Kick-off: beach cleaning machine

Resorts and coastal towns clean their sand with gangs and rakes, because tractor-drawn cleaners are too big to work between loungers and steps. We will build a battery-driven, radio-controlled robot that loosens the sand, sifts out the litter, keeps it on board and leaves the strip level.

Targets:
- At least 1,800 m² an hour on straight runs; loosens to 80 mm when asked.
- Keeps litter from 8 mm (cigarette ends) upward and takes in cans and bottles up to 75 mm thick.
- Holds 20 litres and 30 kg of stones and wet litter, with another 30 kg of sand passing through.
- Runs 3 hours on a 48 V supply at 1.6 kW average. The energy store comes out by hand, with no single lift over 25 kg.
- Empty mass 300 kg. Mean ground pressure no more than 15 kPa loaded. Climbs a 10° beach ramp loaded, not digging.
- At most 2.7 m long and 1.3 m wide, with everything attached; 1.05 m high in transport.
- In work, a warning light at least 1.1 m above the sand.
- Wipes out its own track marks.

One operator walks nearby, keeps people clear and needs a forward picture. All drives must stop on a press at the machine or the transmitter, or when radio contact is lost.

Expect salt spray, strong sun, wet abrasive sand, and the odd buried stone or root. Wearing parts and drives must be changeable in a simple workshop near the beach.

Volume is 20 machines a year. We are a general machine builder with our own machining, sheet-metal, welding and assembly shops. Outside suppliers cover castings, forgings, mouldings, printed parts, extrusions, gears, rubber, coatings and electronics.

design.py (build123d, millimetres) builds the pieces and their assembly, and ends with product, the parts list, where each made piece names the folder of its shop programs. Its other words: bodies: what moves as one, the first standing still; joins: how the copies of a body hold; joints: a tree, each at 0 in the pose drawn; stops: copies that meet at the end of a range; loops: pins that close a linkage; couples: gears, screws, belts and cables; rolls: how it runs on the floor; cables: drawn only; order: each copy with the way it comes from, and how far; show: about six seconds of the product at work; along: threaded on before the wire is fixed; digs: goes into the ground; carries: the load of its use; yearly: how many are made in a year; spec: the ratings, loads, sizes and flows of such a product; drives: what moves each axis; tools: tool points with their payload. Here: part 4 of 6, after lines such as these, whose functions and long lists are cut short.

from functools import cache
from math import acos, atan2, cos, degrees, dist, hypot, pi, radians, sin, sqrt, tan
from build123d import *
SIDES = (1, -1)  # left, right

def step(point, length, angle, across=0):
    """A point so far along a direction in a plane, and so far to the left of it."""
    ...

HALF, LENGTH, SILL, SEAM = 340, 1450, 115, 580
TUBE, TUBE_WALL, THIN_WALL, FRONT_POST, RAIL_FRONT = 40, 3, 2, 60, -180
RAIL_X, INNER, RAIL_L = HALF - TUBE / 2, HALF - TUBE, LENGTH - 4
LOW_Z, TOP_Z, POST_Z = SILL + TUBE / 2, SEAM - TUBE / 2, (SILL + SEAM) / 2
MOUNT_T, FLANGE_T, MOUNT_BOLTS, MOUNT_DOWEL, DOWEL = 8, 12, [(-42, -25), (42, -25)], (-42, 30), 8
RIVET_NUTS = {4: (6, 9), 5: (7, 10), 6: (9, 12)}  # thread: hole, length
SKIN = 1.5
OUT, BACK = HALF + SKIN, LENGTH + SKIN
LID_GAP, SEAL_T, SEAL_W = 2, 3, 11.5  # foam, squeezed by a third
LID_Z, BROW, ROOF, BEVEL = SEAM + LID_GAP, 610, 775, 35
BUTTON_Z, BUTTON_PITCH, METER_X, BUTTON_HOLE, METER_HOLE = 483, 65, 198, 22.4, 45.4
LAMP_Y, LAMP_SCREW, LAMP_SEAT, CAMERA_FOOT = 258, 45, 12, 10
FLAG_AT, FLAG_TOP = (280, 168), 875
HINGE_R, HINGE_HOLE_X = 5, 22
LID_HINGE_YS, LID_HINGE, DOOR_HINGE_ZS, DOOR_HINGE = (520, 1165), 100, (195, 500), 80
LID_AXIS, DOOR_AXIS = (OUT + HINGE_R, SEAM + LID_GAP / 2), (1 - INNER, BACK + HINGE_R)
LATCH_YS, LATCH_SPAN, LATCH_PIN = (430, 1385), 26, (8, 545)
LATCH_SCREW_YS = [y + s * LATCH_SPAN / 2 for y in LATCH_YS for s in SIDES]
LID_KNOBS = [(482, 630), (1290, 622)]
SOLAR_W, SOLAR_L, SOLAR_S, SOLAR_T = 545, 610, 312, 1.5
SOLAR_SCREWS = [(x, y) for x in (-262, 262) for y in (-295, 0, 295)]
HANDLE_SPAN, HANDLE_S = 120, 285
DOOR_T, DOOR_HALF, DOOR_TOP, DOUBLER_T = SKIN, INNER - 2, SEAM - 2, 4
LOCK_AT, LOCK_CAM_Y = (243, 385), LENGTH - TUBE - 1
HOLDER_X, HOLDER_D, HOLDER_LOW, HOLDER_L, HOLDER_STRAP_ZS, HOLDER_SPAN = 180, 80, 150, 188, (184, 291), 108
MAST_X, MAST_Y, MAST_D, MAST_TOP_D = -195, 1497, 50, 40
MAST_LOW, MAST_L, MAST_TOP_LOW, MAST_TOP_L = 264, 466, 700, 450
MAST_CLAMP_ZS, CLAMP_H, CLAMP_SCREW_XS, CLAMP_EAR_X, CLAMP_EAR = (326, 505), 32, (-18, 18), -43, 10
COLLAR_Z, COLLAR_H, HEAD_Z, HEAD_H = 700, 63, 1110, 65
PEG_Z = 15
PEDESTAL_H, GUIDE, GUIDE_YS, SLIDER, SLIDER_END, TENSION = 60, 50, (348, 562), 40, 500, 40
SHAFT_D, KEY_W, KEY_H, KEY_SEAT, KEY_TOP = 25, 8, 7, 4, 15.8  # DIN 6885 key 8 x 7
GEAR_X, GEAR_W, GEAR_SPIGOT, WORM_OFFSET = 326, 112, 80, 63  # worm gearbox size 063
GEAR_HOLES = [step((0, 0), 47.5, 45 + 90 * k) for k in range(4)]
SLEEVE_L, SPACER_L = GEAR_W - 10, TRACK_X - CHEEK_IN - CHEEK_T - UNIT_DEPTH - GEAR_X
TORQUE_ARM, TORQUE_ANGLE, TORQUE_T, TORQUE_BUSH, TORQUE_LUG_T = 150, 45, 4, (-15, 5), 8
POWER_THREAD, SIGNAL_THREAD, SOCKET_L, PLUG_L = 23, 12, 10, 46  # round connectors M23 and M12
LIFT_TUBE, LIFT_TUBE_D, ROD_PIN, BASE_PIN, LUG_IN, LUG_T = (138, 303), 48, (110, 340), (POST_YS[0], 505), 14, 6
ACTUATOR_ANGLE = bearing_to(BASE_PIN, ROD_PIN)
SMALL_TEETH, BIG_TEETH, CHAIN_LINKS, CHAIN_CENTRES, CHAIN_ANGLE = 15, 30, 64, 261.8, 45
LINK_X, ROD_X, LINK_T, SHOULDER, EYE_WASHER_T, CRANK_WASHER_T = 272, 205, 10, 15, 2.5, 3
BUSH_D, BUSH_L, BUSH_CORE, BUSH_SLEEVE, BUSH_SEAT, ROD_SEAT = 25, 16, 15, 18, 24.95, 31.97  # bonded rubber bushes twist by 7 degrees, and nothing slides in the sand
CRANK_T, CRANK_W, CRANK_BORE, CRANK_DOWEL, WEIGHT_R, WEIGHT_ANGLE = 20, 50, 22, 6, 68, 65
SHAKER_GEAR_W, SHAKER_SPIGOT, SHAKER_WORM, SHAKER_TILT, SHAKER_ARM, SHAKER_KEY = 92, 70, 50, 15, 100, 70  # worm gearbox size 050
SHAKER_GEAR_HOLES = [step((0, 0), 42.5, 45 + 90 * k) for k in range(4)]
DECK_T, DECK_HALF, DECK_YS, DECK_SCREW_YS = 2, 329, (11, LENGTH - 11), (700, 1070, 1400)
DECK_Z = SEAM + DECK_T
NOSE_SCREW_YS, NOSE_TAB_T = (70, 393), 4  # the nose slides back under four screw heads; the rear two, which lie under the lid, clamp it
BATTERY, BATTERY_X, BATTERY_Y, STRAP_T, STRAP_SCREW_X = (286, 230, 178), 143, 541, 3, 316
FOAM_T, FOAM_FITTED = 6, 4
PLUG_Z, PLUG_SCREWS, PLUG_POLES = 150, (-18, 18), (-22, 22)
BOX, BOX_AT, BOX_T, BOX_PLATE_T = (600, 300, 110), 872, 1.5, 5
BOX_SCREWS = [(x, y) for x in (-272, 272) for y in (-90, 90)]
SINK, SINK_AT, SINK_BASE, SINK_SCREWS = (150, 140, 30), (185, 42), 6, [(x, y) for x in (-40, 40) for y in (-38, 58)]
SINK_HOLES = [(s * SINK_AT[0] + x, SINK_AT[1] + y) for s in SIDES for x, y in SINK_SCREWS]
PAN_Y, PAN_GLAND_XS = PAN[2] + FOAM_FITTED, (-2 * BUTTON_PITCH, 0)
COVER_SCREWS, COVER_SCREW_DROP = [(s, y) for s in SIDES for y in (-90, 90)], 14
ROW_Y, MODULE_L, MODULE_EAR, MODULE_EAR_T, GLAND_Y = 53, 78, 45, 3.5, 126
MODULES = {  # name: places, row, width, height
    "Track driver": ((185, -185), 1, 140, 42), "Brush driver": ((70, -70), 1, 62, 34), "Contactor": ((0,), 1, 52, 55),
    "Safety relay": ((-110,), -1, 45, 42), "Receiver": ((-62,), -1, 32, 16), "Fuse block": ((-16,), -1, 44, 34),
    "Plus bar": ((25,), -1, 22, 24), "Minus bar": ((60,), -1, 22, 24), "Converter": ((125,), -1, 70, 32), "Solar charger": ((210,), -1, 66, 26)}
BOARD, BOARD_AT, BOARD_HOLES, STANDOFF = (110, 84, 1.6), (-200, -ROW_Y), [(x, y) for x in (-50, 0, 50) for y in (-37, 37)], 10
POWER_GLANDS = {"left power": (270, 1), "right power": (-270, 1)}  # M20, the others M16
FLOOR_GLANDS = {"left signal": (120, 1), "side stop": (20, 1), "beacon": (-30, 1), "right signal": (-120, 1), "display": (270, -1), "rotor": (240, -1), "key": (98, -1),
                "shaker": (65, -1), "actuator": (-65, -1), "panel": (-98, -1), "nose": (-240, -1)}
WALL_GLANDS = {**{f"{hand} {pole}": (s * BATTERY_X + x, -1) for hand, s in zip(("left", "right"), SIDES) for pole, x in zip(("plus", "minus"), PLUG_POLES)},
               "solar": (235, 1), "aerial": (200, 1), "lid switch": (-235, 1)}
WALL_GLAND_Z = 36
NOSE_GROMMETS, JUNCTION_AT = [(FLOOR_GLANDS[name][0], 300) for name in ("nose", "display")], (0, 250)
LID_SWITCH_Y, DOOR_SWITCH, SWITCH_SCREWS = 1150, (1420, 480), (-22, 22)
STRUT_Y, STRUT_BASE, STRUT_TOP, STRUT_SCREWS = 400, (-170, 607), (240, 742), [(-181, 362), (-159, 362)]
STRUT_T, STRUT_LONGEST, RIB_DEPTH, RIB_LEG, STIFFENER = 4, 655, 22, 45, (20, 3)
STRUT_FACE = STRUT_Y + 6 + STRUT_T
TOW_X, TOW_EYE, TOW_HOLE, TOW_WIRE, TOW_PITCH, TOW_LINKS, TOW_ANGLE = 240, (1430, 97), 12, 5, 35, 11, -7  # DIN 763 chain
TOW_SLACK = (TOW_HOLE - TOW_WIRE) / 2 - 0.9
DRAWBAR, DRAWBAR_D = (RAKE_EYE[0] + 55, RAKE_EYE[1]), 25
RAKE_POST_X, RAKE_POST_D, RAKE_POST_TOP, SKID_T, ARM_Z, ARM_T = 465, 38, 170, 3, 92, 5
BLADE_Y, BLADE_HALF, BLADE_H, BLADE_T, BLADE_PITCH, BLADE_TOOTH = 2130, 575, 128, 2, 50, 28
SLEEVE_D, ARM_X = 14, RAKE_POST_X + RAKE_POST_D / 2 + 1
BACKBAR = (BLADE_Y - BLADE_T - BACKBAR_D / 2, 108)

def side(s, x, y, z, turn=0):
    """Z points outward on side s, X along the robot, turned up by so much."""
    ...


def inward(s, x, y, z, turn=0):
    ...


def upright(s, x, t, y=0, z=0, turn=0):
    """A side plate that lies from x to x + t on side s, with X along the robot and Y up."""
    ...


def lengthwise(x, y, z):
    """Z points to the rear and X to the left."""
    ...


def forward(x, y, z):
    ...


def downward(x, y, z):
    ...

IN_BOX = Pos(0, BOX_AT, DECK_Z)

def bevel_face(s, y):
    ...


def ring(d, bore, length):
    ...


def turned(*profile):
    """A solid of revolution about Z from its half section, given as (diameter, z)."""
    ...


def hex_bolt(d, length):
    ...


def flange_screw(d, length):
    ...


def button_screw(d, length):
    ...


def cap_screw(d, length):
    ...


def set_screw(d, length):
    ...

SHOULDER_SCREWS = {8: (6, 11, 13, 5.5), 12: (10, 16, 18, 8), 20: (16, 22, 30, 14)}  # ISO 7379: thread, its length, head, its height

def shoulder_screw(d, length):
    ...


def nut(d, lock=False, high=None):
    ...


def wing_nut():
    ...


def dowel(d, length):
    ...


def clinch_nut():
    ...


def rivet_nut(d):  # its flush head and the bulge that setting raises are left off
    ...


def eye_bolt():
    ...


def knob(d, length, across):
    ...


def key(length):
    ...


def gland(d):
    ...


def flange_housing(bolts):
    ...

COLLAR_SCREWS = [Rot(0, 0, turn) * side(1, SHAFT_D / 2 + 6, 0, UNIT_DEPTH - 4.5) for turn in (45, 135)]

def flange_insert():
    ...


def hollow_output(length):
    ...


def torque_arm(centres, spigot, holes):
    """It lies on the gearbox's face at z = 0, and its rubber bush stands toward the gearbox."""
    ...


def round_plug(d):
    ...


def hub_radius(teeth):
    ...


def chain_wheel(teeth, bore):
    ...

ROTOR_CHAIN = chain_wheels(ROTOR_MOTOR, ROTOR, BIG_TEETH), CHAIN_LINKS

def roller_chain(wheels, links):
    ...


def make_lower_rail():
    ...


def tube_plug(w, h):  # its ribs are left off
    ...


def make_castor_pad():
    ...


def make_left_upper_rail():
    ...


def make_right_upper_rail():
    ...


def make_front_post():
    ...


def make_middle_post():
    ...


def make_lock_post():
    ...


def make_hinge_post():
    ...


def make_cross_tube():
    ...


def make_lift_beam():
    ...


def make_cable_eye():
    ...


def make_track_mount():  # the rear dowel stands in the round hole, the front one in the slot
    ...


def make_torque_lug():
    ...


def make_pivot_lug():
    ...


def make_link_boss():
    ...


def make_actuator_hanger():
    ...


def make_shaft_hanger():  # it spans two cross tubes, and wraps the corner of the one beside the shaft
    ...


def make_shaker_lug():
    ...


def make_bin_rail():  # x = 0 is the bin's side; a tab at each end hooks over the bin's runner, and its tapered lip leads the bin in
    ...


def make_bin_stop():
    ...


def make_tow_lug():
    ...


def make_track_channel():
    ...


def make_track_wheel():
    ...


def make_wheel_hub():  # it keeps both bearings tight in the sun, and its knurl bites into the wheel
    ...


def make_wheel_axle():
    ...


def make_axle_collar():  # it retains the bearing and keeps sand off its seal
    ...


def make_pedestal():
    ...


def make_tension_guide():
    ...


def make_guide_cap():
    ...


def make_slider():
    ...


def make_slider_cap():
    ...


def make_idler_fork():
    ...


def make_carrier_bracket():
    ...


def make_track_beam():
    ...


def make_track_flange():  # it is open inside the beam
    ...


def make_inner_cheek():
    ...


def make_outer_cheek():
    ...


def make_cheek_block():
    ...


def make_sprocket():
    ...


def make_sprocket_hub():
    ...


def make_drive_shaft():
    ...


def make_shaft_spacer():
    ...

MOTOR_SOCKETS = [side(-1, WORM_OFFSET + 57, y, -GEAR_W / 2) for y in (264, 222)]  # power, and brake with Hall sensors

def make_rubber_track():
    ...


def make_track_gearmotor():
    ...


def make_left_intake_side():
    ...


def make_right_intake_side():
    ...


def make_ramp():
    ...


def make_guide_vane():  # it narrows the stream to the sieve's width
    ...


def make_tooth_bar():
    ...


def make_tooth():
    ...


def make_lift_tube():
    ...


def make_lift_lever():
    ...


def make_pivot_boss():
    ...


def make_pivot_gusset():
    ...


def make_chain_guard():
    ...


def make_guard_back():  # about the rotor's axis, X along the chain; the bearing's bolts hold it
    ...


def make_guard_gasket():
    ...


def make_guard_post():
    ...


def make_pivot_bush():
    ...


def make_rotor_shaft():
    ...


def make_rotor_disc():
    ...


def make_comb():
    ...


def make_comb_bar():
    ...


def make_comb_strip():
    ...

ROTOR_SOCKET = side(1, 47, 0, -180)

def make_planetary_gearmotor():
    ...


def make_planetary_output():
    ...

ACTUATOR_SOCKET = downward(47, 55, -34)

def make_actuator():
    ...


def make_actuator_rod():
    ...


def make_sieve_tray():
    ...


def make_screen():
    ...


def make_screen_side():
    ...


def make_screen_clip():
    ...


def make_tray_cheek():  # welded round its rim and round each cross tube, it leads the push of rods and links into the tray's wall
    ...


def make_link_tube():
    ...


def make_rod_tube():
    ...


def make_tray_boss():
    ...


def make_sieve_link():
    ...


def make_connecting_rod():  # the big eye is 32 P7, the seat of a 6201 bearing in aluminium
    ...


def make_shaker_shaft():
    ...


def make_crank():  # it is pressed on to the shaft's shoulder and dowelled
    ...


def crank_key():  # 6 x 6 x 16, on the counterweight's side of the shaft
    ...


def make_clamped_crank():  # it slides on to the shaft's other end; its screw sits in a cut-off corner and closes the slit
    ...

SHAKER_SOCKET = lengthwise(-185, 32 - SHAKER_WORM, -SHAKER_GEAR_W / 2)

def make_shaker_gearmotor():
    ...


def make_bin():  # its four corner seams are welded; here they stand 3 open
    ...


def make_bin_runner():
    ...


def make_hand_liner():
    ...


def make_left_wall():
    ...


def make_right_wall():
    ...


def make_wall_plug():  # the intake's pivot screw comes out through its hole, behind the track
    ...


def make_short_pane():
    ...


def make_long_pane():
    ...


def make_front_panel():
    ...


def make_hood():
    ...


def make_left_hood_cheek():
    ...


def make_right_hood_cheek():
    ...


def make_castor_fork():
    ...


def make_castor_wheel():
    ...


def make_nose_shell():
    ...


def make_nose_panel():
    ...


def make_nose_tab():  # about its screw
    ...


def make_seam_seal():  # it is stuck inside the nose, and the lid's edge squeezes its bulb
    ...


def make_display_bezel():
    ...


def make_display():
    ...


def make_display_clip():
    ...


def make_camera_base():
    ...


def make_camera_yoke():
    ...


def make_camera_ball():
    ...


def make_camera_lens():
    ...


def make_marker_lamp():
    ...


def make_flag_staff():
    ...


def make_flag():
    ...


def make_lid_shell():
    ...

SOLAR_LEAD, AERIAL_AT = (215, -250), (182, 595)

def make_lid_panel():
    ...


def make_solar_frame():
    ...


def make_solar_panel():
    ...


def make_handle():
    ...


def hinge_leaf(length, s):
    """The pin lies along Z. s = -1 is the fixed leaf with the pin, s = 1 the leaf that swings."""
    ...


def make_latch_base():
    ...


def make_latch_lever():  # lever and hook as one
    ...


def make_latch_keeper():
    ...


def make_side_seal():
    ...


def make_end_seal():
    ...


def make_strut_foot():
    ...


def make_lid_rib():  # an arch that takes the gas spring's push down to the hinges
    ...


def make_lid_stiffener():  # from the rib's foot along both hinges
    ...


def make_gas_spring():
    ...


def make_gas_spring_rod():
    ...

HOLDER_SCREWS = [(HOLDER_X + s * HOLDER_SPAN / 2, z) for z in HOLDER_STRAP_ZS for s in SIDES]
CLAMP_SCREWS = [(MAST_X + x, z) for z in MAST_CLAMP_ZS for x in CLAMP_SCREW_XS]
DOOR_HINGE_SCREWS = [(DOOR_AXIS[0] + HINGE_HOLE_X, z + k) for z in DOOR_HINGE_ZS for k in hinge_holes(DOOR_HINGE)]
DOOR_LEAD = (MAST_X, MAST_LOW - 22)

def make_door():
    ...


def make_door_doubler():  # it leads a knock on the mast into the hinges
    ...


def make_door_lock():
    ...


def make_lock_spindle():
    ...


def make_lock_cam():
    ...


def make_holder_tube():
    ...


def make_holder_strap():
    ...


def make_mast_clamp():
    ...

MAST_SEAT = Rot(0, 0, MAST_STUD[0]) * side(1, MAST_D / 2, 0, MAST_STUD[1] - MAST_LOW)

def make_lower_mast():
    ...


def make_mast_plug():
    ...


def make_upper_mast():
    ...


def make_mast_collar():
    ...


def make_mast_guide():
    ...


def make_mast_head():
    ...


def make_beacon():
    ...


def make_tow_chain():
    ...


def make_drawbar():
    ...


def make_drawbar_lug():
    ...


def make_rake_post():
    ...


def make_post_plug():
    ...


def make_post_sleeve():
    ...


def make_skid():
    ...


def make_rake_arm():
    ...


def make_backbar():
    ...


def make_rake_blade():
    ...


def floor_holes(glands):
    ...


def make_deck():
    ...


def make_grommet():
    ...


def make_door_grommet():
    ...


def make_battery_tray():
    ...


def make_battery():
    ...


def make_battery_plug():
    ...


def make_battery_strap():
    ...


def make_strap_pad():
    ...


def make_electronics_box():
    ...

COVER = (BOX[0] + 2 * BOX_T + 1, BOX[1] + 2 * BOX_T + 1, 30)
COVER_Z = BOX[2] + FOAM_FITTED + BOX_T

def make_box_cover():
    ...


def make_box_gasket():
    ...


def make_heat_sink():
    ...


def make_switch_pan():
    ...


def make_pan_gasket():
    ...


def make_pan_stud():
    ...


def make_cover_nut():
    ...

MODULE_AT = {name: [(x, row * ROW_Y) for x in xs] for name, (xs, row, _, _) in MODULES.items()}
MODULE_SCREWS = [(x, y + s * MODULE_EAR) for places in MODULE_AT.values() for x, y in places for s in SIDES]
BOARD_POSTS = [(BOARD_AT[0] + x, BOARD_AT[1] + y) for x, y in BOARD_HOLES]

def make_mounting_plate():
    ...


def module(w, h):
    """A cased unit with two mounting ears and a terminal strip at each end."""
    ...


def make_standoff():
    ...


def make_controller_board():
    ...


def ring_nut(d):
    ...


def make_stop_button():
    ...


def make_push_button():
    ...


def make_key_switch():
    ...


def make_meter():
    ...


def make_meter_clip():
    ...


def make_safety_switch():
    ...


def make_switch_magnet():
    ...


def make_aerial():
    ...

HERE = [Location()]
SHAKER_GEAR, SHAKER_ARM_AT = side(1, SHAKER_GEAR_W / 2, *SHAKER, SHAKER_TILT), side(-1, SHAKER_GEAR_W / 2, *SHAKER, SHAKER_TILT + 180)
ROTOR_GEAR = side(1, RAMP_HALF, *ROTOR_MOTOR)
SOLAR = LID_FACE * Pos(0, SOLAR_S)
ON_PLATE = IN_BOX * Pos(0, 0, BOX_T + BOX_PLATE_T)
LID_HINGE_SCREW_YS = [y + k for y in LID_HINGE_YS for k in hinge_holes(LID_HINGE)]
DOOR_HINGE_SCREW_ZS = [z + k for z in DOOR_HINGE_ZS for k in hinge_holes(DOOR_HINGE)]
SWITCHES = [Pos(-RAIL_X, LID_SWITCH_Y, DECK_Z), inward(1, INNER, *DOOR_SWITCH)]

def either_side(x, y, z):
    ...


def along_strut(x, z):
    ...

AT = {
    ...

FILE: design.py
    "Lamp screw": [bevel_face(s, LAMP_Y + k) * Pos(0, 0, LAMP_SEAT) for s in SIDES for k in (-LAMP_SCREW, LAMP_SCREW)],
    "Lamp nut": [bevel_face(s, LAMP_Y + k) * downward(0, 0, -SKIN) for s in SIDES for k in (-LAMP_SCREW, LAMP_SCREW)],
    "Flag staff": [Pos(*FLAG_AT, ROOF)],
    "Flag nut": [downward(*FLAG_AT, ROOF - SKIN)],
    "Flag": [side(1, FLAG_AT[0] - 0.25, FLAG_AT[1] + 2.5, FLAG_TOP - 87)],
    "Side seal": [Pos(s * (OUT - SEAL_W / 2), LENGTH / 2, SEAM) for s in SIDES],
    "End seal": [Pos(0, y, SEAM) for y in (SEAL_W / 2 - SKIN, BACK - SEAL_W / 2)],
    "Lid shell": HERE, "Lid panel": HERE, "Strut foot": HERE, "Door": HERE,
    "Solar frame": [SOLAR], "Solar panel": [SOLAR * Pos(0, 0, SOLAR_T)],
    "Solar screw": [SOLAR * Pos(*p, SOLAR_T) for p in SOLAR_SCREWS],
    "Solar nut": [SOLAR * downward(*p, -SKIN) for p in SOLAR_SCREWS],
    "Handle": [SOLAR * Pos(0, HANDLE_S, SOLAR_T)],
    "Handle screw": [SOLAR * downward(s * HANDLE_SPAN / 2, HANDLE_S, -SKIN) for s in SIDES],
    "Lid knob": [side(s, OUT, *p) for s in SIDES for p in LID_KNOBS],
    "Knob nut": [inward(s, HALF, *p) for s in SIDES for p in LID_KNOBS],
    "Aerial": [lengthwise(AERIAL_AT[0], BACK, AERIAL_AT[1])],
    "Lid hinge base": (LID_HINGES := [Plane((LID_AXIS[0], y, LID_AXIS[1]), (0, 0, 1), (0, 1, 0)).location for y in LID_HINGE_YS]),
    "Lid hinge leaf": LID_HINGES,
    "Lid hinge screw": [side(1, OUT + 2.5, y, LID_AXIS[1] + s * HINGE_HOLE_X) for s in SIDES for y in LID_HINGE_SCREW_YS],
    "Lid hinge nut": [inward(1, HALF, y, LID_AXIS[1] + HINGE_HOLE_X) for y in LID_HINGE_SCREW_YS],
    "Latch base": (LATCHES := [place for y in LATCH_YS for place in either_side(OUT + LATCH_PIN[0], y, LATCH_PIN[1])]),
    "Latch lever": LATCHES, "Latch keeper": LATCHES,
    "Latch screw": [side(s, OUT + 1.5, y, TOP_Z) for s in SIDES for y in LATCH_SCREW_YS],
    "Lid rib": [forward(0, STRUT_FACE, 0)],
    "Lid stiffener": [Pos(HALF, STRUT_FACE, BROW)],
    "Gas spring": [along_strut(*STRUT_TOP)], "Gas spring rod": [along_strut(*STRUT_BASE)],  # rod down, so that its oil damps the last of the stroke
    "Strut pin": [forward(x, STRUT_Y - 6, z) for x, z in (STRUT_BASE, STRUT_TOP)],
    "Strut pin nut": [lengthwise(x, STRUT_FACE, z) for x, z in (STRUT_BASE, STRUT_TOP)],
    "Strut screw": [downward(*p, SEAM) for p in STRUT_SCREWS],
    "Strut nut": [Pos(*p, DECK_Z + STRUT_T) for p in STRUT_SCREWS],
    "Door doubler": [forward(0, BACK - DOOR_T, 0)],
    "Door hinge base": (DOOR_HINGES := [Pos(*DOOR_AXIS, z) for z in DOOR_HINGE_ZS]),
    "Door hinge leaf": DOOR_HINGES,
    "Door hinge screw": [lengthwise(DOOR_AXIS[0] + s * HINGE_HOLE_X, BACK + 2.5, z) for s in SIDES for z in DOOR_HINGE_SCREW_ZS],
    "Door hinge nut": [forward(x, BACK - DOOR_T - DOUBLER_T, z) for x, z in DOOR_HINGE_SCREWS],
    "Door lock": [LOCK := lengthwise(LOCK_AT[0], BACK, LOCK_AT[1])], "Lock spindle": [LOCK],
    "Lock nut": [forward(LOCK_AT[0], BACK - DOOR_T, LOCK_AT[1])],
    "Lock cam": [lengthwise(LOCK_AT[0], LOCK_CAM_Y - 4, LOCK_AT[1])],
    "Cam screw": [forward(LOCK_AT[0], LOCK_CAM_Y - 4, LOCK_AT[1])],
    "Holder tube": [Pos(HOLDER_X, BACK + HOLDER_D / 2, HOLDER_LOW)],
    "Holder strap": [Pos(HOLDER_X, BACK + HOLDER_D / 2, z) for z in HOLDER_STRAP_ZS],
    "Holder screw": [lengthwise(x, BACK + 1.5, z) for x, z in HOLDER_SCREWS],
    "Holder nut": [forward(x, BACK - DOOR_T, z) for x, z in HOLDER_SCREWS],
    "Mast clamp": [Pos(MAST_X, MAST_Y, z) for z in MAST_CLAMP_ZS],
    "Clamp foot screw": [forward(x, BACK - DOOR_T - DOUBLER_T, z) for x, z in CLAMP_SCREWS],
    "Clamp screw": [lengthwise(MAST_X + CLAMP_EAR_X, MAST_Y + CLAMP_EAR, z) for z in MAST_CLAMP_ZS],
    "Clamp nut": [forward(MAST_X + CLAMP_EAR_X, MAST_Y - CLAMP_EAR, z) for z in MAST_CLAMP_ZS],
    "Clamp insert": [forward(x, BACK, z) for x, z in CLAMP_SCREWS],
    "Lower mast": [Pos(MAST_X, MAST_Y, MAST_LOW)], "Mast plug": [Pos(MAST_X, MAST_Y, MAST_LOW)], "Mast collar": [Pos(MAST_X, MAST_Y, COLLAR_Z)],
    "Upper mast": [Pos(MAST_X, MAST_Y, MAST_TOP_LOW)], "Mast guide": [Pos(MAST_X, MAST_Y, MAST_TOP_LOW)],
    "Mast screw": [lengthwise(MAST_X, MAST_Y + MAST_TOP_D / 2 + 12, MAST_LOW + MAST_L + 14)],
    "Mast peg": [lengthwise(MAST_X, MAST_Y + d / 2 + 6, z + PEG_Z) for d, z in ((MAST_D, COLLAR_Z), (MAST_TOP_D, HEAD_Z))],
    "Mast foot screw": [Pos(MAST_X, MAST_Y, MAST_LOW) * MAST_SEAT],
    "Guide pin": [side(s, s * MAST_X + MAST_TOP_D / 2 - 4, MAST_Y, MAST_TOP_LOW + PEG_Z) for s in SIDES],
    "Mast head": [Pos(MAST_X, MAST_Y, HEAD_Z)], "Beacon": [Pos(MAST_X, MAST_Y, HEAD_Z + HEAD_H)],
    "Door grommet": [lengthwise(DOOR_LEAD[0], BACK - DOOR_T, DOOR_LEAD[1])],

    "Tow chain": [side(1, s * TOW_X, *step(TOW_EYE, TOW_SLACK, TOW_ANGLE), TOW_ANGLE) for s in SIDES],
    "Drawbar": [side(1, -ARM_X - ARM_T - 1, *DRAWBAR)],
    "Drawbar lug": [side(1, s * TOW_X - 2.5, *DRAWBAR) for s in SIDES],
    "Rake post": [Pos(s * RAKE_POST_X, DRAWBAR[0], SKID_T) for s in SIDES],
    "Skid": [Pos(s * RAKE_POST_X, DRAWBAR[0]) for s in SIDES],
    "Rake arm": [upright(s, ARM_X, ARM_T, *BACKBAR) for s in SIDES],
    "Post plug": [Pos(s * RAKE_POST_X, DRAWBAR[0], RAKE_POST_TOP) for s in SIDES],
    "Post sleeve": [inward(s, ARM_X, DRAWBAR[0], ARM_Z) for s in SIDES],
    "Rake bolt": [inward(s, 2 * RAKE_POST_X - ARM_X, DRAWBAR[0], ARM_Z) for s in SIDES],
    "Rake washer": [side(s, ARM_X + ARM_T, DRAWBAR[0], ARM_Z) for s in SIDES],
    "Rake nut": [side(s, ARM_X + ARM_T + 0.5, DRAWBAR[0], ARM_Z) for s in SIDES],
    "Backbar": [side(1, 8 - BLADE_HALF, *BACKBAR)], "Rake blade": [Pos(0, BLADE_Y)],

    "Deck": [Pos(0, 0, SEAM)],
    "Deck screw": [Pos(s * RAIL_X, y, DECK_Z) for s in SIDES for y in DECK_SCREW_YS],
    "Deck grommet": [Pos(*p, SEAM) for p in NOSE_GROMMETS],
    "Power plug": [*(place * MOTOR_SOCKETS[0] for place in TRACK_GEARS), ROTOR_GEAR * ROTOR_SOCKET, SHAKER_GEAR * SHAKER_SOCKET],
    "Signal plug": [*(place * MOTOR_SOCKETS[1] for place in TRACK_GEARS), side(1, 0, *BASE_PIN, ACTUATOR_ANGLE) * ACTUATOR_SOCKET],
    "Junction block": [Pos(*JUNCTION_AT, DECK_Z)],
    "Junction screw": [Pos(JUNCTION_AT[0], JUNCTION_AT[1] + s * MODULE_EAR, DECK_Z + MODULE_EAR_T) for s in SIDES],
    "Junction nut": [downward(JUNCTION_AT[0], JUNCTION_AT[1] + s * MODULE_EAR, SEAM) for s in SIDES],
    "Battery tray": [Pos(0, BATTERY_Y, DECK_Z)], "Battery": (PACKS := [Pos(s * BATTERY_X, BATTERY_Y, DECK_Z + 2) for s in SIDES]), "Battery strap": [Pos(0, BATTERY_Y, DECK_Z)],
    "Strap pad": [Pos(0, BATTERY_Y, DECK_Z + 2 + BATTERY[2] + FOAM_FITTED - FOAM_T)],
    "Battery plug": (PACK_PLUGS := [place * lengthwise(0, BATTERY[1] / 2, PLUG_Z) for place in PACKS]),
    "Plug screw": [place * Pos(x, 0, 18) for place in PACK_PLUGS for x in PLUG_SCREWS],
    "Strap knob": [Pos(s * STRAP_SCREW_X, BATTERY_Y, DECK_Z + STRAP_T) for s in SIDES],
    "Electronics box": [IN_BOX], "Mounting plate": [IN_BOX * Pos(0, 0, BOX_T)],
    "Plate screw": [ON_PLATE * Pos(*p) for p in BOX_SCREWS],
    "Plate nut": [IN_BOX * downward(*p, -DECK_T) for p in BOX_SCREWS],
    "Heat sink": [IN_BOX * Pos(s * SINK_AT[0], SINK_AT[1], -DECK_T) for s in SIDES],
    "Sink screw": [ON_PLATE * Pos(*p) for p in SINK_HOLES],
    "Box gasket": [IN_BOX * Pos(0, 0, BOX[2] + FOAM_FITTED - FOAM_T)], "Box cover": [IN_BOX * downward(0, 0, COVER_Z)],
    "Cover screw": [IN_BOX * side(s, COVER[0] / 2, y, BOX[2] - COVER_SCREW_DROP) for s, y in COVER_SCREWS],
    "Cover nut": [IN_BOX * side(s, BOX[0] / 2, y, BOX[2] - COVER_SCREW_DROP) for s, y in COVER_SCREWS],

    "Gland": (GLANDS := [*(lengthwise(x, PAN_Y, BUTTON_Z) for x in PAN_GLAND_XS), *(IN_BOX * downward(*p, 0) for p in floor_holes(FLOOR_GLANDS)),
                         *(IN_BOX * (lengthwise if row > 0 else forward)(x, row * BOX[1] / 2, WALL_GLAND_Z) for x, row in WALL_GLANDS.values())]),
    "Gland nut": [place * downward(0, 0, -BOX_T) for place in GLANDS],
    "Power gland": [IN_BOX * downward(*p, 0) for p in floor_holes(POWER_GLANDS)],
    "Power gland nut": [IN_BOX * Pos(*p, BOX_T) for p in floor_holes(POWER_GLANDS)],
    **{name: [ON_PLATE * Pos(*p) for p in places] for name, places in MODULE_AT.items()},
    "Module screw": [ON_PLATE * Pos(*p, MODULE_EAR_T) for p in MODULE_SCREWS],
    "Standoff": [ON_PLATE * Pos(*p) for p in BOARD_POSTS],
    "Controller board": [ON_PLATE * Pos(*BOARD_AT, STANDOFF)],
    "Board screw": [ON_PLATE * Pos(*p, STANDOFF + BOARD[2]) for p in BOARD_POSTS],
    "Safety switch": SWITCHES,
    "Switch screw": [place * Pos(0, k, 14) for place in SWITCHES for k in SWITCH_SCREWS],
    "Switch magnet": [side(1, -HALF, LID_SWITCH_Y, DECK_Z + 11), inward(1, DOOR_HALF - 2 - DOOR_T, BACK - 10.5, DOOR_SWITCH[1], 90)],
}


def at_each(places, piece):
    return [place * piece for place in places]


if __name__ == "__main__":
    assembly = Compound(children=[
        *at_each(AT["Lower rail"], make_lower_rail()),  # Lower rail
        *at_each(AT["Rail plug"], tube_plug(TUBE, TUBE)),  # Rail plug
        AT["Left upper rail"][0] * make_left_upper_rail(),  # Left upper rail-1
        AT["Right upper rail"][0] * make_right_upper_rail(),  # Right upper rail-1
        *at_each(AT["Front post"], make_front_post()),  # Front post
        *at_each(AT["Middle post"], make_middle_post()),  # Middle post
        AT["Lock post"][0] * make_lock_post(),  # Lock post-1
        AT["Hinge post"][0] * make_hinge_post(),  # Hinge post-1
        *at_each(AT["Cross tube"], make_cross_tube()),  # Cross tube
        AT["Lift beam"][0] * make_lift_beam(),  # Lift beam-1
        *at_each(AT["Cable eye"], make_cable_eye()),  # Cable eye
        *at_each(AT["Eye grommet"], make_grommet()),  # Eye grommet
        *at_each(AT["M4 rivet nut"], rivet_nut(4)),  # M4 rivet nut
        *at_each(AT["M5 rivet nut"], rivet_nut(5)),  # M5 rivet nut
        *at_each(AT["M6 rivet nut"], rivet_nut(6)),  # M6 rivet nut
        *at_each(AT["Track mount"], make_track_mount()),  # Track mount
        *at_each(AT["Torque lug"], make_torque_lug()),  # Torque lug
        *at_each(AT["Pivot lug"], make_pivot_lug()),  # Pivot lug
        *at_each(AT["Link boss"], make_link_boss()),  # Link boss
        *at_each(AT["Actuator hanger"], make_actuator_hanger()),  # Actuator hanger
        *at_each(AT["Shaft hanger"], make_shaft_hanger()),  # Shaft hanger
        AT["Shaker lug"][0] * make_shaker_lug(),  # Shaker lug-1
        *at_each(AT["Bin rail"], make_bin_rail()),  # Bin rail
        AT["Bin stop"][0] * make_bin_stop(),  # Bin stop-1
        *at_each(AT["Tow lug"], make_tow_lug()),  # Tow lug
        *at_each(AT["Track channel"], make_track_channel()),  # Track channel
        *at_each(AT["Pedestal"], make_pedestal()),  # Pedestal
        *at_each(AT["Pedestal plug"], tube_plug(GUIDE, PEDESTAL_H)),  # Pedestal plug
        *at_each(AT["Tension guide"], make_tension_guide()),  # Tension guide
        *at_each(AT["Guide cap"], make_guide_cap()),  # Guide cap
        *at_each(AT["Slider"], make_slider()),  # Slider
        *at_each(AT["Slider cap"], make_slider_cap()),  # Slider cap
        *at_each(AT["Idler fork"], make_idler_fork()),  # Idler fork
        *at_each(AT["Tension bolt"], hex_bolt(16, 130)),  # Tension bolt
        *at_each(AT["Tension nut"], nut(16)),  # Tension nut
        *at_each(AT["Carrier bracket"], make_carrier_bracket()),  # Carrier bracket
        *at_each(AT["Track beam"], make_track_beam()),  # Track beam
        *at_each(AT["Track flange"], make_track_flange()),  # Track flange
        *at_each(AT["Mount dowel"], dowel(DOWEL, 20)),  # Mount dowel
        *at_each(AT["Mount bolt"], hex_bolt(12, 20)),  # Mount bolt
        *at_each(AT["Inner cheek"], make_inner_cheek()),  # Inner cheek
        *at_each(AT["Outer cheek"], make_outer_cheek()),  # Outer cheek
        *at_each(AT["Cheek block"], make_cheek_block()),  # Cheek block
        *at_each(AT["Cheek bolt"], hex_bolt(8, 25)),  # Cheek bolt
        *at_each(AT["Lifting eye"], eye_bolt()),  # Lifting eye
        *at_each(AT["Eye nut"], nut(10, True)),  # Eye nut
        *at_each(AT["Track wheel"], make_track_wheel()),  # Track wheel
        *at_each(AT["Wheel hub"], make_wheel_hub()),  # Wheel hub
        *at_each(AT["Wheel axle"], make_wheel_axle()),  # Wheel axle
        *at_each(AT["Wheel bearing inner"], ring(28.6, 20, 14)),  # Wheel bearing inner
        *at_each(AT["Wheel bearing outer"], ring(47, 28.7, 14)),  # Wheel bearing outer
        *at_each(AT["Axle collar"], make_axle_collar()),  # Axle collar
        *at_each(AT["Axle bolt"], hex_bolt(10, 25)),  # Axle bolt
        *at_each(AT["Sprocket"], make_sprocket()),  # Sprocket
        *at_each(AT["Sprocket hub"], make_sprocket_hub()),  # Sprocket hub
        *at_each(AT["Drive shaft"], make_drive_shaft()),  # Drive shaft
        *at_each(AT["Gearbox key"], key(70)),  # Gearbox key
        *at_each(AT["Sprocket key"], key(50)),  # Sprocket key
        *at_each(AT["Square bearing housing"], flange_housing(4)),  # Square bearing housing
        *at_each(AT["Square bearing insert"], flange_insert()),  # Square bearing insert
        *at_each(AT["Square bearing screw"], set_screw(6, 6)),  # Square bearing screw
        *at_each(AT["Square bearing bolt"], hex_bolt(10, 25)),  # Square bearing bolt
        *at_each(AT["Rubber track"], make_rubber_track()),  # Rubber track
        *at_each(AT["Track gearmotor"], make_track_gearmotor()),  # Track gearmotor
        *at_each(AT["Gearbox sleeve"], hollow_output(SLEEVE_L)),  # Gearbox sleeve
        *at_each(AT["Shaft spacer"], make_shaft_spacer()),  # Shaft spacer
        *at_each(AT["Shaft washer"], ring(34, 11, 3)),  # Shaft washer
        *at_each(AT["Shaft screw"], hex_bolt(10, 20)),  # Shaft screw
        *at_each(AT["Torque arm"], torque_arm(TORQUE_ARM, GEAR_SPIGOT, GEAR_HOLES)),  # Torque arm
        *at_each(AT["Torque washer"], ring(20, 10.5, 2)),  # Torque washer
        *at_each(AT["Torque screw"], hex_bolt(10, 30)),  # Torque screw
        *at_each(AT["Gearbox bolt"], hex_bolt(8, 16)),  # Gearbox bolt
        AT["Left intake side"][0] * make_left_intake_side(),  # Left intake side-1
        AT["Right intake side"][0] * make_right_intake_side(),  # Right intake side-1
        AT["Ramp"][0] * make_ramp(),  # Ramp-1
        *at_each(AT["Guide vane"], make_guide_vane()),  # Guide vane
        AT["Tooth bar"][0] * make_tooth_bar(),  # Tooth bar-1
        *at_each(AT["Tooth"], make_tooth()),  # Tooth
        *at_each(AT["Tooth screw"], button_screw(8, 20)),  # Tooth screw
        AT["Lift tube"][0] * make_lift_tube(),  # Lift tube-1
        *at_each(AT["Lift lever"], make_lift_lever()),  # Lift lever
        *at_each(AT["Pivot boss"], make_pivot_boss()),  # Pivot boss
        *at_each(AT["Pivot gusset"], make_pivot_gusset()),  # Pivot gusset
        *at_each(AT["Guard post"], make_guard_post()),  # Guard post
        AT["Guard back"][0] * make_guard_back(),  # Guard back-1
        AT["Guard gasket"][0] * make_guard_gasket(),  # Guard gasket-1
        AT["Chain guard"][0] * make_chain_guard(),  # Chain guard-1
        *at_each(AT["Guard screw"], button_screw(6, 12)),  # Guard screw
        *at_each(AT["Pivot bush"], make_pivot_bush()),  # Pivot bush
        *at_each(AT["Pivot screw"], shoulder_screw(20, 25)),  # Pivot screw
        AT["Actuator"][0] * make_actuator(),  # Actuator-1
        AT["Actuator rod"][0] * make_actuator_rod(),  # Actuator rod-1
        *at_each(AT["Actuator pin"], shoulder_screw(12, 40)),  # Actuator pin
        *at_each(AT["Actuator nut"], nut(10, True)),  # Actuator nut
        AT["Rotor shaft"][0] * make_rotor_shaft(),  # Rotor shaft-1
        *at_each(AT["Rotor disc"], make_rotor_disc()),  # Rotor disc
        *at_each(AT["Comb bar"], make_comb_bar()),  # Comb bar
        *at_each(AT["Comb"], make_comb()),  # Comb
        *at_each(AT["Comb strip"], make_comb_strip()),  # Comb strip
        *at_each(AT["Comb screw"], button_screw(6, 25)),  # Comb screw
        *at_each(AT["Comb nut"], nut(6, True)),  # Comb nut
        *at_each(AT["Oval bearing housing"], flange_housing(2)),  # Oval bearing housing
        *at_each(AT["Oval bearing insert"], flange_insert()),  # Oval bearing insert
        *at_each(AT["Oval bearing screw"], set_screw(6, 6)),  # Oval bearing screw
        *at_each(AT["Oval bearing bolt"], hex_bolt(10, 35)),  # Oval bearing bolt
        *at_each(AT["Oval bearing nut"], nut(10, True)),  # Oval bearing nut
        AT["Planetary gearmotor"][0] * make_planetary_gearmotor(),  # Planetary gearmotor-1
        AT["Planetary output"][0] * make_planetary_output(),  # Planetary output-1
        *at_each(AT["Motor screw"], cap_screw(6, 16)),  # Motor screw
        AT["Motor chain wheel"][0] * chain_wheel(SMALL_TEETH, 20),  # Motor chain wheel-1
        AT["Rotor chain wheel"][0] * chain_wheel(BIG_TEETH, SHAFT_D),  # Rotor chain wheel-1
        AT["Chain wheel key"][0] * key(18),  # Chain wheel key-1
        *at_each(AT["Chain wheel screw"], set_screw(6, 10)),  # Chain wheel screw
        AT["Rotor chain"][0] * roller_chain(*ROTOR_CHAIN),  # Rotor chain-1
        AT["Sieve tray"][0] * make_sieve_tray(),  # Sieve tray-1
        AT["Screen"][0] * make_screen(),  # Screen-1
        *at_each(AT["Screen side"], make_screen_side()),  # Screen side
        *at_each(AT["Screen screw"], button_screw(6, 10)),  # Screen screw
        *at_each(AT["Screen nut"], clinch_nut()),  # Screen nut
        *at_each(AT["Screen clip"], make_screen_clip()),  # Screen clip
        *at_each(AT["Link tube"], make_link_tube()),  # Link tube
        AT["Rod tube"][0] * make_rod_tube(),  # Rod tube-1
        *at_each(AT["Tray cheek"], make_tray_cheek()),  # Tray cheek
        *at_each(AT["Tray boss"], make_tray_boss()),  # Tray boss
        *at_each(AT["Tray pin"], hex_bolt(10, 35)),  # Tray pin
        *at_each(AT["Tray washer"], ring(30, 10.5, EYE_WASHER_T)),  # Tray washer
        *at_each(AT["Tray sleeve"], ring(BUSH_CORE, 10.2, BUSH_SLEEVE)),  # Tray sleeve
        *at_each(AT["Sieve link"], make_sieve_link()),  # Sieve link
        *at_each(AT["Link bush"], ring(BUSH_D, BUSH_CORE + 0.06, BUSH_L)),  # Link bush
        *at_each(AT["Link pin"], hex_bolt(10, 35)),  # Link pin
        *at_each(AT["Link washer"], ring(30, 10.5, EYE_WASHER_T)),  # Link washer
        *at_each(AT["Link sleeve"], ring(BUSH_CORE, 10.2, BUSH_SLEEVE)),  # Link sleeve
        *at_each(AT["Connecting rod"], make_connecting_rod()),  # Connecting rod
        *at_each(AT["Rod bush"], ring(BUSH_D, BUSH_CORE + 0.06, BUSH_L)),  # Rod bush
        *at_each(AT["Rod bearing inner"], ring(18.4, 12, 10)),  # Rod bearing inner
        *at_each(AT["Rod bearing outer"], ring(32, 18.5, 10)),  # Rod bearing outer
        *at_each(AT["Crank shim"], ring(18, 12.1, 1)),  # Crank shim
        *at_each(AT["Crank washer"], ring(37, 13, CRANK_WASHER_T)),  # Crank washer
        *at_each(AT["Crank pin"], shoulder_screw(12, SHOULDER)),  # Crank pin
        AT["Shaker shaft"][0] * make_shaker_shaft(),  # Shaker shaft-1
        AT["Clamped crank"][0] * make_clamped_crank(),  # Clamped crank-1
        AT["Crank key"][0] * crank_key(),  # Crank key-1
        AT["Crank screw"][0] * cap_screw(6, 25),  # Crank screw-1
        AT["Crank"][0] * make_crank(),  # Crank-1
        AT["Crank dowel"][0] * dowel(CRANK_DOWEL, CRANK_W),  # Crank dowel-1
        AT["Shaker key"][0] * key(SHAKER_KEY),  # Shaker key-1
        AT["Shaker sleeve"][0] * hollow_output(SHAKER_GEAR_W),  # Shaker sleeve-1
        AT["Shaker arm"][0] * torque_arm(SHAKER_ARM, SHAKER_SPIGOT, SHAKER_GEAR_HOLES),  # Shaker arm-1
        AT["Shaker gearmotor"][0] * make_shaker_gearmotor(),  # Shaker gearmotor-1
        AT["Bin"][0] * make_bin(),  # Bin-1
        *at_each(AT["Bin runner"], make_bin_runner()),  # Bin runner
        *at_each(AT["Hand liner"], make_hand_liner()),  # Hand liner
        AT["Bin handle"][0] * make_handle(),  # Bin handle-1
        *at_each(AT["Bin screw"], button_screw(6, 12)),  # Bin screw
        AT["Left wall"][0] * make_left_wall(),  # Left wall-1
        AT["Right wall"][0] * make_right_wall(),  # Right wall-1
        AT["Front panel"][0] * make_front_panel(),  # Front panel-1
        AT["Hood"][0] * make_hood(),  # Hood-1
        AT["Left hood cheek"][0] * make_left_hood_cheek(),  # Left hood cheek-1
        AT["Right hood cheek"][0] * make_right_hood_cheek(),  # Right hood cheek-1
        AT["Short pane"][0] * make_short_pane(),  # Short pane-1
        AT["Long pane"][0] * make_long_pane(),  # Long pane-1
        *at_each(AT["Wall screw"], button_screw(6, 14)),  # Wall screw
        *at_each(AT["Wall plug"], make_wall_plug()),  # Wall plug
        *at_each(AT["Panel screw"], button_screw(6, 14)),  # Panel screw
        *at_each(AT["Hood screw"], button_screw(6, 14)),  # Hood screw
        *at_each(AT["Skin screw"], button_screw(5, 10)),  # Skin screw
        *at_each(AT["Skin nut"], nut(5, True)),  # Skin nut
        *at_each(AT["Stop button"], make_stop_button()),  # Stop button
        *at_each(AT["Push button"], make_push_button()),  # Push button
        AT["Key switch"][0] * make_key_switch(),  # Key switch-1
        *at_each(AT["Meter"], make_meter()),  # Meter
        *at_each(AT["Button nut"], ring_nut(22)),  # Button nut
        *at_each(AT["Meter clip"], make_meter_clip()),  # Meter clip
        *at_each(AT["Pan stud"], make_pan_stud()),  # Pan stud
        AT["Pan gasket"][0] * make_pan_gasket(),  # Pan gasket-1
        AT["Switch pan"][0] * make_switch_pan(),  # Switch pan-1
        *at_each(AT["Pan nut"], nut(5, True)),  # Pan nut
        *at_each(AT["Castor pad"], make_castor_pad()),  # Castor pad
        *at_each(AT["Castor fork"], make_castor_fork()),  # Castor fork
        *at_each(AT["Castor wheel"], make_castor_wheel()),  # Castor wheel
        *at_each(AT["Castor screw"], button_screw(6, 10)),  # Castor screw
        AT["Nose shell"][0] * make_nose_shell(),  # Nose shell-1
        AT["Nose panel"][0] * make_nose_panel(),  # Nose panel-1
        *at_each(AT["Nose tab"], make_nose_tab()),  # Nose tab
        *at_each(AT["Nose screw"], flange_screw(6, 20)),  # Nose screw
        *at_each(AT["Nose pin"], shoulder_screw(8, NOSE_TAB_T)),  # Nose pin
        AT["Seam seal"][0] * make_seam_seal(),  # Seam seal-1
        *at_each(AT["Display"], make_display()),  # Display
        *at_each(AT["Display bezel"], make_display_bezel()),  # Display bezel
        *at_each(AT["Display clip"], make_display_clip()),  # Display clip
        AT["Camera base"][0] * make_camera_base(),  # Camera base-1
        AT["Camera yoke"][0] * make_camera_yoke(),  # Camera yoke-1
        AT["Camera ball"][0] * make_camera_ball(),  # Camera ball-1
        AT["Camera lens"][0] * make_camera_lens(),  # Camera lens-1
        *at_each(AT["Camera screw"], button_screw(4, 20)),  # Camera screw
        *at_each(AT["Camera nut"], nut(4, True)),  # Camera nut
        *at_each(AT["Marker lamp"], make_marker_lamp()),  # Marker lamp
        *at_each(AT["Lamp screw"], button_screw(4, 20)),  # Lamp screw
        *at_each(AT["Lamp nut"], nut(4, True)),  # Lamp nut
        AT["Flag staff"][0] * make_flag_staff(),  # Flag staff-1
        AT["Flag nut"][0] * nut(6, True),  # Flag nut-1
        AT["Flag"][0] * make_flag(),  # Flag-1
        *at_each(AT["Side seal"], make_side_seal()),  # Side seal
        *at_each(AT["End seal"], make_end_seal()),  # End seal
        AT["Lid shell"][0] * make_lid_shell(),  # Lid shell-1
        AT["Lid panel"][0] * make_lid_panel(),  # Lid panel-1
        AT["Strut foot"][0] * make_strut_foot(),  # Strut foot-1
        AT["Door"][0] * make_door(),  # Door-1
        AT["Solar frame"][0] * make_solar_frame(),  # Solar frame-1
        AT["Solar panel"][0] * make_solar_panel(),  # Solar panel-1
        *at_each(AT["Solar screw"], button_screw(4, 10)),  # Solar screw
        *at_each(AT["Solar nut"], nut(4, True)),  # Solar nut
        AT["Handle"][0] * make_handle(),  # Handle-1
        *at_each(AT["Handle screw"], button_screw(6, 12)),  # Handle screw
        *at_each(AT["Lid knob"], knob(6, 10, 18)),  # Lid knob
        *at_each(AT["Knob nut"], nut(6, True)),  # Knob nut
        AT["Aerial"][0] * make_aerial(),  # Aerial-1
        *at_each(AT["Lid hinge base"], hinge_leaf(LID_HINGE, -1)),  # Lid hinge base
        *at_each(AT["Lid hinge leaf"], hinge_leaf(LID_HINGE, 1)),  # Lid hinge leaf
        *at_each(AT["Lid hinge screw"], button_screw(5, 14)),  # Lid hinge screw
        *at_each(AT["Lid hinge nut"], nut(5, True)),  # Lid hinge nut
        *at_each(AT["Latch base"], make_latch_base()),  # Latch base
        *at_each(AT["Latch lever"], make_latch_lever()),  # Latch lever
        *at_each(AT["Latch keeper"], make_latch_keeper()),  # Latch keeper
        *at_each(AT["Latch screw"], button_screw(4, 12)),  # Latch screw
        AT["Lid rib"][0] * make_lid_rib(),  # Lid rib-1
        AT["Lid stiffener"][0] * make_lid_stiffener(),  # Lid stiffener-1
        AT["Gas spring"][0] * make_gas_spring(),  # Gas spring-1
        AT["Gas spring rod"][0] * make_gas_spring_rod(),  # Gas spring rod-1
        *at_each(AT["Strut pin"], shoulder_screw(8, 12)),  # Strut pin
        *at_each(AT["Strut pin nut"], nut(6, True)),  # Strut pin nut
        *at_each(AT["Strut screw"], button_screw(6, 14)),  # Strut screw
        *at_each(AT["Strut nut"], nut(6, True)),  # Strut nut
        AT["Door doubler"][0] * make_door_doubler(),  # Door doubler-1
        *at_each(AT["Door hinge base"], hinge_leaf(DOOR_HINGE, -1)),  # Door hinge base
        *at_each(AT["Door hinge leaf"], hinge_leaf(DOOR_HINGE, 1)),  # Door hinge leaf
        *at_each(AT["Door hinge screw"], button_screw(5, 16)),  # Door hinge screw
        *at_each(AT["Door hinge nut"], nut(5, True)),  # Door hinge nut
        AT["Door lock"][0] * make_door_lock(),  # Door lock-1
        AT["Lock spindle"][0] * make_lock_spindle(),  # Lock spindle-1
        AT["Lock nut"][0] * ring_nut(20),  # Lock nut-1
        AT["Lock cam"][0] * make_lock_cam(),  # Lock cam-1
        AT["Cam screw"][0] * button_screw(5, 10),  # Cam screw-1
        AT["Holder tube"][0] * make_holder_tube(),  # Holder tube-1
        *at_each(AT["Holder strap"], make_holder_strap()),  # Holder strap
        *at_each(AT["Holder screw"], button_screw(5, 10)),  # Holder screw
        *at_each(AT["Holder nut"], nut(5, True)),  # Holder nut
        *at_each(AT["Mast clamp"], make_mast_clamp()),  # Mast clamp
        *at_each(AT["Clamp foot screw"], button_screw(6, 16)),  # Clamp foot screw
        *at_each(AT["Clamp screw"], cap_screw(6, 30)),  # Clamp screw
        *at_each(AT["Clamp nut"], nut(6, True)),  # Clamp nut
        *at_each(AT["Clamp insert"], turned((6, -12), (7, -12), (7, 0), (6, 0))),  # Clamp insert
        AT["Lower mast"][0] * make_lower_mast(),  # Lower mast-1
        AT["Mast plug"][0] * make_mast_plug(),  # Mast plug-1
        AT["Mast collar"][0] * make_mast_collar(),  # Mast collar-1
        AT["Upper mast"][0] * make_upper_mast(),  # Upper mast-1
        AT["Mast guide"][0] * make_mast_guide(),  # Mast guide-1
        AT["Mast screw"][0] * set_screw(6, 12),  # Mast screw-1
        *at_each(AT["Mast peg"], set_screw(4, 8)),  # Mast peg
        AT["Mast foot screw"][0] * button_screw(4, 8),  # Mast foot screw-1
        *at_each(AT["Guide pin"], dowel(4, 6)),  # Guide pin
        AT["Mast head"][0] * make_mast_head(),  # Mast head-1
        AT["Beacon"][0] * make_beacon(),  # Beacon-1
        AT["Door grommet"][0] * make_door_grommet(),  # Door grommet-1
        *at_each(AT["Tow chain"], make_tow_chain()),  # Tow chain
        AT["Drawbar"][0] * make_drawbar(),  # Drawbar-1
        *at_each(AT["Drawbar lug"], make_drawbar_lug()),  # Drawbar lug
        *at_each(AT["Rake post"], make_rake_post()),  # Rake post
        *at_each(AT["Skid"], make_skid()),  # Skid
        *at_each(AT["Rake arm"], make_rake_arm()),  # Rake arm
        *at_each(AT["Post plug"], make_post_plug()),  # Post plug
        *at_each(AT["Post sleeve"], make_post_sleeve()),  # Post sleeve
        *at_each(AT["Rake bolt"], hex_bolt(8, 60)),  # Rake bolt
        *at_each(AT["Rake washer"], ring(16, 8.4, 0.5)),  # Rake washer
        *at_each(AT["Rake nut"], wing_nut()),  # Rake nut
        AT["Backbar"][0] * make_backbar(),  # Backbar-1
        AT["Rake blade"][0] * make_rake_blade(),  # Rake blade-1
        AT["Deck"][0] * make_deck(),  # Deck-1
        *at_each(AT["Deck screw"], button_screw(6, 14)),  # Deck screw
        *at_each(AT["Deck grommet"], make_grommet()),  # Deck grommet
        *at_each(AT["Power plug"], round_plug(POWER_THREAD)),  # Power plug
        *at_each(AT["Signal plug"], round_plug(SIGNAL_THREAD)),  # Signal plug
        AT["Junction block"][0] * module(60, 24),  # Junction block-1
        *at_each(AT["Junction screw"], button_screw(4, 12)),  # Junction screw
        *at_each(AT["Junction nut"], nut(4, True)),  # Junction nut
        AT["Battery tray"][0] * make_battery_tray(),  # Battery tray-1
        *at_each(AT["Battery"], make_battery()),  # Battery
        AT["Battery strap"][0] * make_battery_strap(),  # Battery strap-1
        AT["Strap pad"][0] * make_strap_pad(),  # Strap pad-1
        *at_each(AT["Battery plug"], make_battery_plug()),  # Battery plug
        *at_each(AT["Plug screw"], knob(4, 25, 16)),  # Plug screw
        *at_each(AT["Strap knob"], knob(6, 18, 26)),  # Strap knob
        AT["Electronics box"][0] * make_electronics_box(),  # Electronics box-1
        AT["Mounting plate"][0] * make_mounting_plate(),  # Mounting plate-1
        *at_each(AT["Plate screw"], button_screw(6, 20)),  # Plate screw
        *at_each(AT["Plate nut"], nut(6, True)),  # Plate nut
        *at_each(AT["Heat sink"], make_heat_sink()),  # Heat sink
        *at_each(AT["Sink screw"], button_screw(5, 16)),  # Sink screw
        AT["Box gasket"][0] * make_box_gasket(),  # Box gasket-1
        AT["Box cover"][0] * make_box_cover(),  # Box cover-1
        *at_each(AT["Cover screw"], button_screw(4, 12)),  # Cover screw
        *at_each(AT["Cover nut"], make_cover_nut()),  # Cover nut
        *at_each(AT["Gland"], gland(16)),  # Gland
        *at_each(AT["Gland nut"], nut(16, high=5)),  # Gland nut
        *at_each(AT["Power gland"], gland(20)),  # Power gland
        *at_each(AT["Power gland nut"], nut(20, high=5)),  # Power gland nut
        *at_each(AT["Track driver"], module(*MODULES["Track driver"][2:])),  # Track driver
        *at_each(AT["Brush driver"], module(*MODULES["Brush driver"][2:])),  # Brush driver
        AT["Contactor"][0] * module(*MODULES["Contactor"][2:]),  # Contactor-1
        AT["Safety relay"][0] * module(*MODULES["Safety relay"][2:]),  # Safety relay-1
        AT["Receiver"][0] * module(*MODULES["Receiver"][2:]),  # Receiver-1
        AT["Fuse block"][0] * module(*MODULES["Fuse block"][2:]),  # Fuse block-1
        AT["Plus bar"][0] * module(*MODULES["Plus bar"][2:]),  # Plus bar-1
        AT["Minus bar"][0] * module(*MODULES["Minus bar"][2:]),  # Minus bar-1
        AT["Converter"][0] * module(*MODULES["Converter"][2:]),  # Converter-1
        AT["Solar charger"][0] * module(*MODULES["Solar charger"][2:]),  # Solar charger-1
        *at_each(AT["Module screw"], cap_screw(4, 8)),  # Module screw
        *at_each(AT["Standoff"], make_standoff()),  # Standoff
        AT["Controller board"][0] * make_controller_board(),  # Controller board-1
        *at_each(AT["Board screw"], cap_screw(3, 6)),  # Board screw
        *at_each(AT["Safety switch"], make_safety_switch()),  # Safety switch
        *at_each(AT["Switch screw"], cap_screw(4, 25)),  # Switch screw
        *at_each(AT["Switch magnet"], make_switch_magnet()),  # Switch magnet
    ])


# ---------------------------------------------------------------- the product

STEEL, WEAR_STEEL, STAINLESS, ACETAL = "mild steel S235", "wear steel 450 HB", "stainless steel 316", "acetal (POM)"
SHEET_ALU, PLATE_ALU, TUBE_ALU = "aluminium 5052-H32", "aluminium 6061-T6", "aluminium 6063-T6"
FRAME_PAINT, TRACK_PAINT, BRIGHT, BLACK, WHITE, RUBBER = "#8b8e90 paint", "#4a4c4e paint", "stainless steel", "black plastic", "white plastic", "black rubber"
PITCH = {3: 0.5, 4: 0.7, 5: 0.8, 6: 1, 8: 1.25, 10: 1.5, 12: 1.75, 16: 2, 20: 2.5}
X, Y, Z = (1, 0, 0), (0, 1, 0), (0, 0, 1)
LEFT, RIGHT, REAR, FRONT, ABOVE, BELOW = X, (-1, 0, 0), Y, (0, -1, 0), Z, (0, 0, -1)


def made(folder, material, finish, **more):
    return {"folder": folder, "material": material, "finish": finish, **more}


def bought(name, finish=None, grams=None, **more):
    return {"bought": name, **({"finish": finish} if finish else {}), **({"grams": grams} if grams else {}), **more}


def thread(male, d, start, end):
    return {"male": male, "d": d, "pitch": PITCH[d], "from": start, "to": end}


def fine(male, d, start, end):
    return {"male": male, "d": d, "pitch": 1, "from": (0, 0, start), "to": (0, 0, end)}


def stud(d, length):
    return thread(True, d, (0, 0, 0), (0, 0, -length))


def tapped(d, depth, places, z=0):
    return [thread(False, d, (x, y, z), (x, y, z - depth)) for x, y in places]


def shoulder_thread(d, length):
    return thread(True, SHOULDER_SCREWS[d][0], (0, 0, -length), (0, 0, -length - SHOULDER_SCREWS[d][1]))


def rivet_nut_thread(d):
    return thread(False, d, (0, 0, d + 1 - RIVET_NUTS[d][1]), (0, 0, -RIVET_NUTS[d][1]))


def hub_thread(teeth, bore):
    return thread(False, 6, (0, hub_radius(teeth), -10), (0, bore / 2, -10))


def socket_thread(place, d):
    return {"male": True, "d": d, "pitch": 1, "from": tuple(place.position), "to": tuple((place * Pos(0, 0, SOCKET_L)).position)}


COLLAR_THREADS = [thread(False, 6, *(tuple((place * Pos(0, 0, z)).position) for z in (-1.5, -6))) for place in COLLAR_SCREWS]


def all_of(*names):
    return [f"{name}-{k + 1}" for name in names for k in range(len(AT[name]))]


def share(k, parts, *names):
    """The k-th of so many equal shares of each piece's copies; share(0, 2, ...) are the left ones."""
    return [copy for name in names for copy in all_of(name)[k * len(AT[name]) // parts:(k + 1) * len(AT[name]) // parts]]


def joined(how, these, those):
    """Joins two lists of copies in step; the shorter list's copies each take their share of the longer."""
    these, those = (all_of(v) if isinstance(v, str) else v for v in (these, those))
    count = max(len(these), len(those))
    return [[these[k * len(these) // count], those[k * len(those) // count], how] for k in range(count)]


def hinge(name, on, at, axis=X, **more):
    return {"name": name, "type": "hinge", "on": on, "moves": name, "at": at, "axis": axis, **more}


def slide(name, on, at, axis, span, **more):
    return {"name": name, "type": "slide", "on": on, "moves": name, "at": at, "axis": axis, "range": span, **more}


def put(copies, way=None, travel=60, **more):
    copies = all_of(copies) if isinstance(copies, str) and copies in AT else [copies] if isinstance(copies, str) else copies
    return {"put": copies, **({"from": tuple(way), "travel": travel} if way else {}), **more}


def axis_of(copy, axis=Z):
    name, _, number = copy.rpartition("-")
    place = AT[name][int(number) - 1]
    return tuple(round(v, 5) + 0 for v in (place * Pos(axis)).position - place.position)
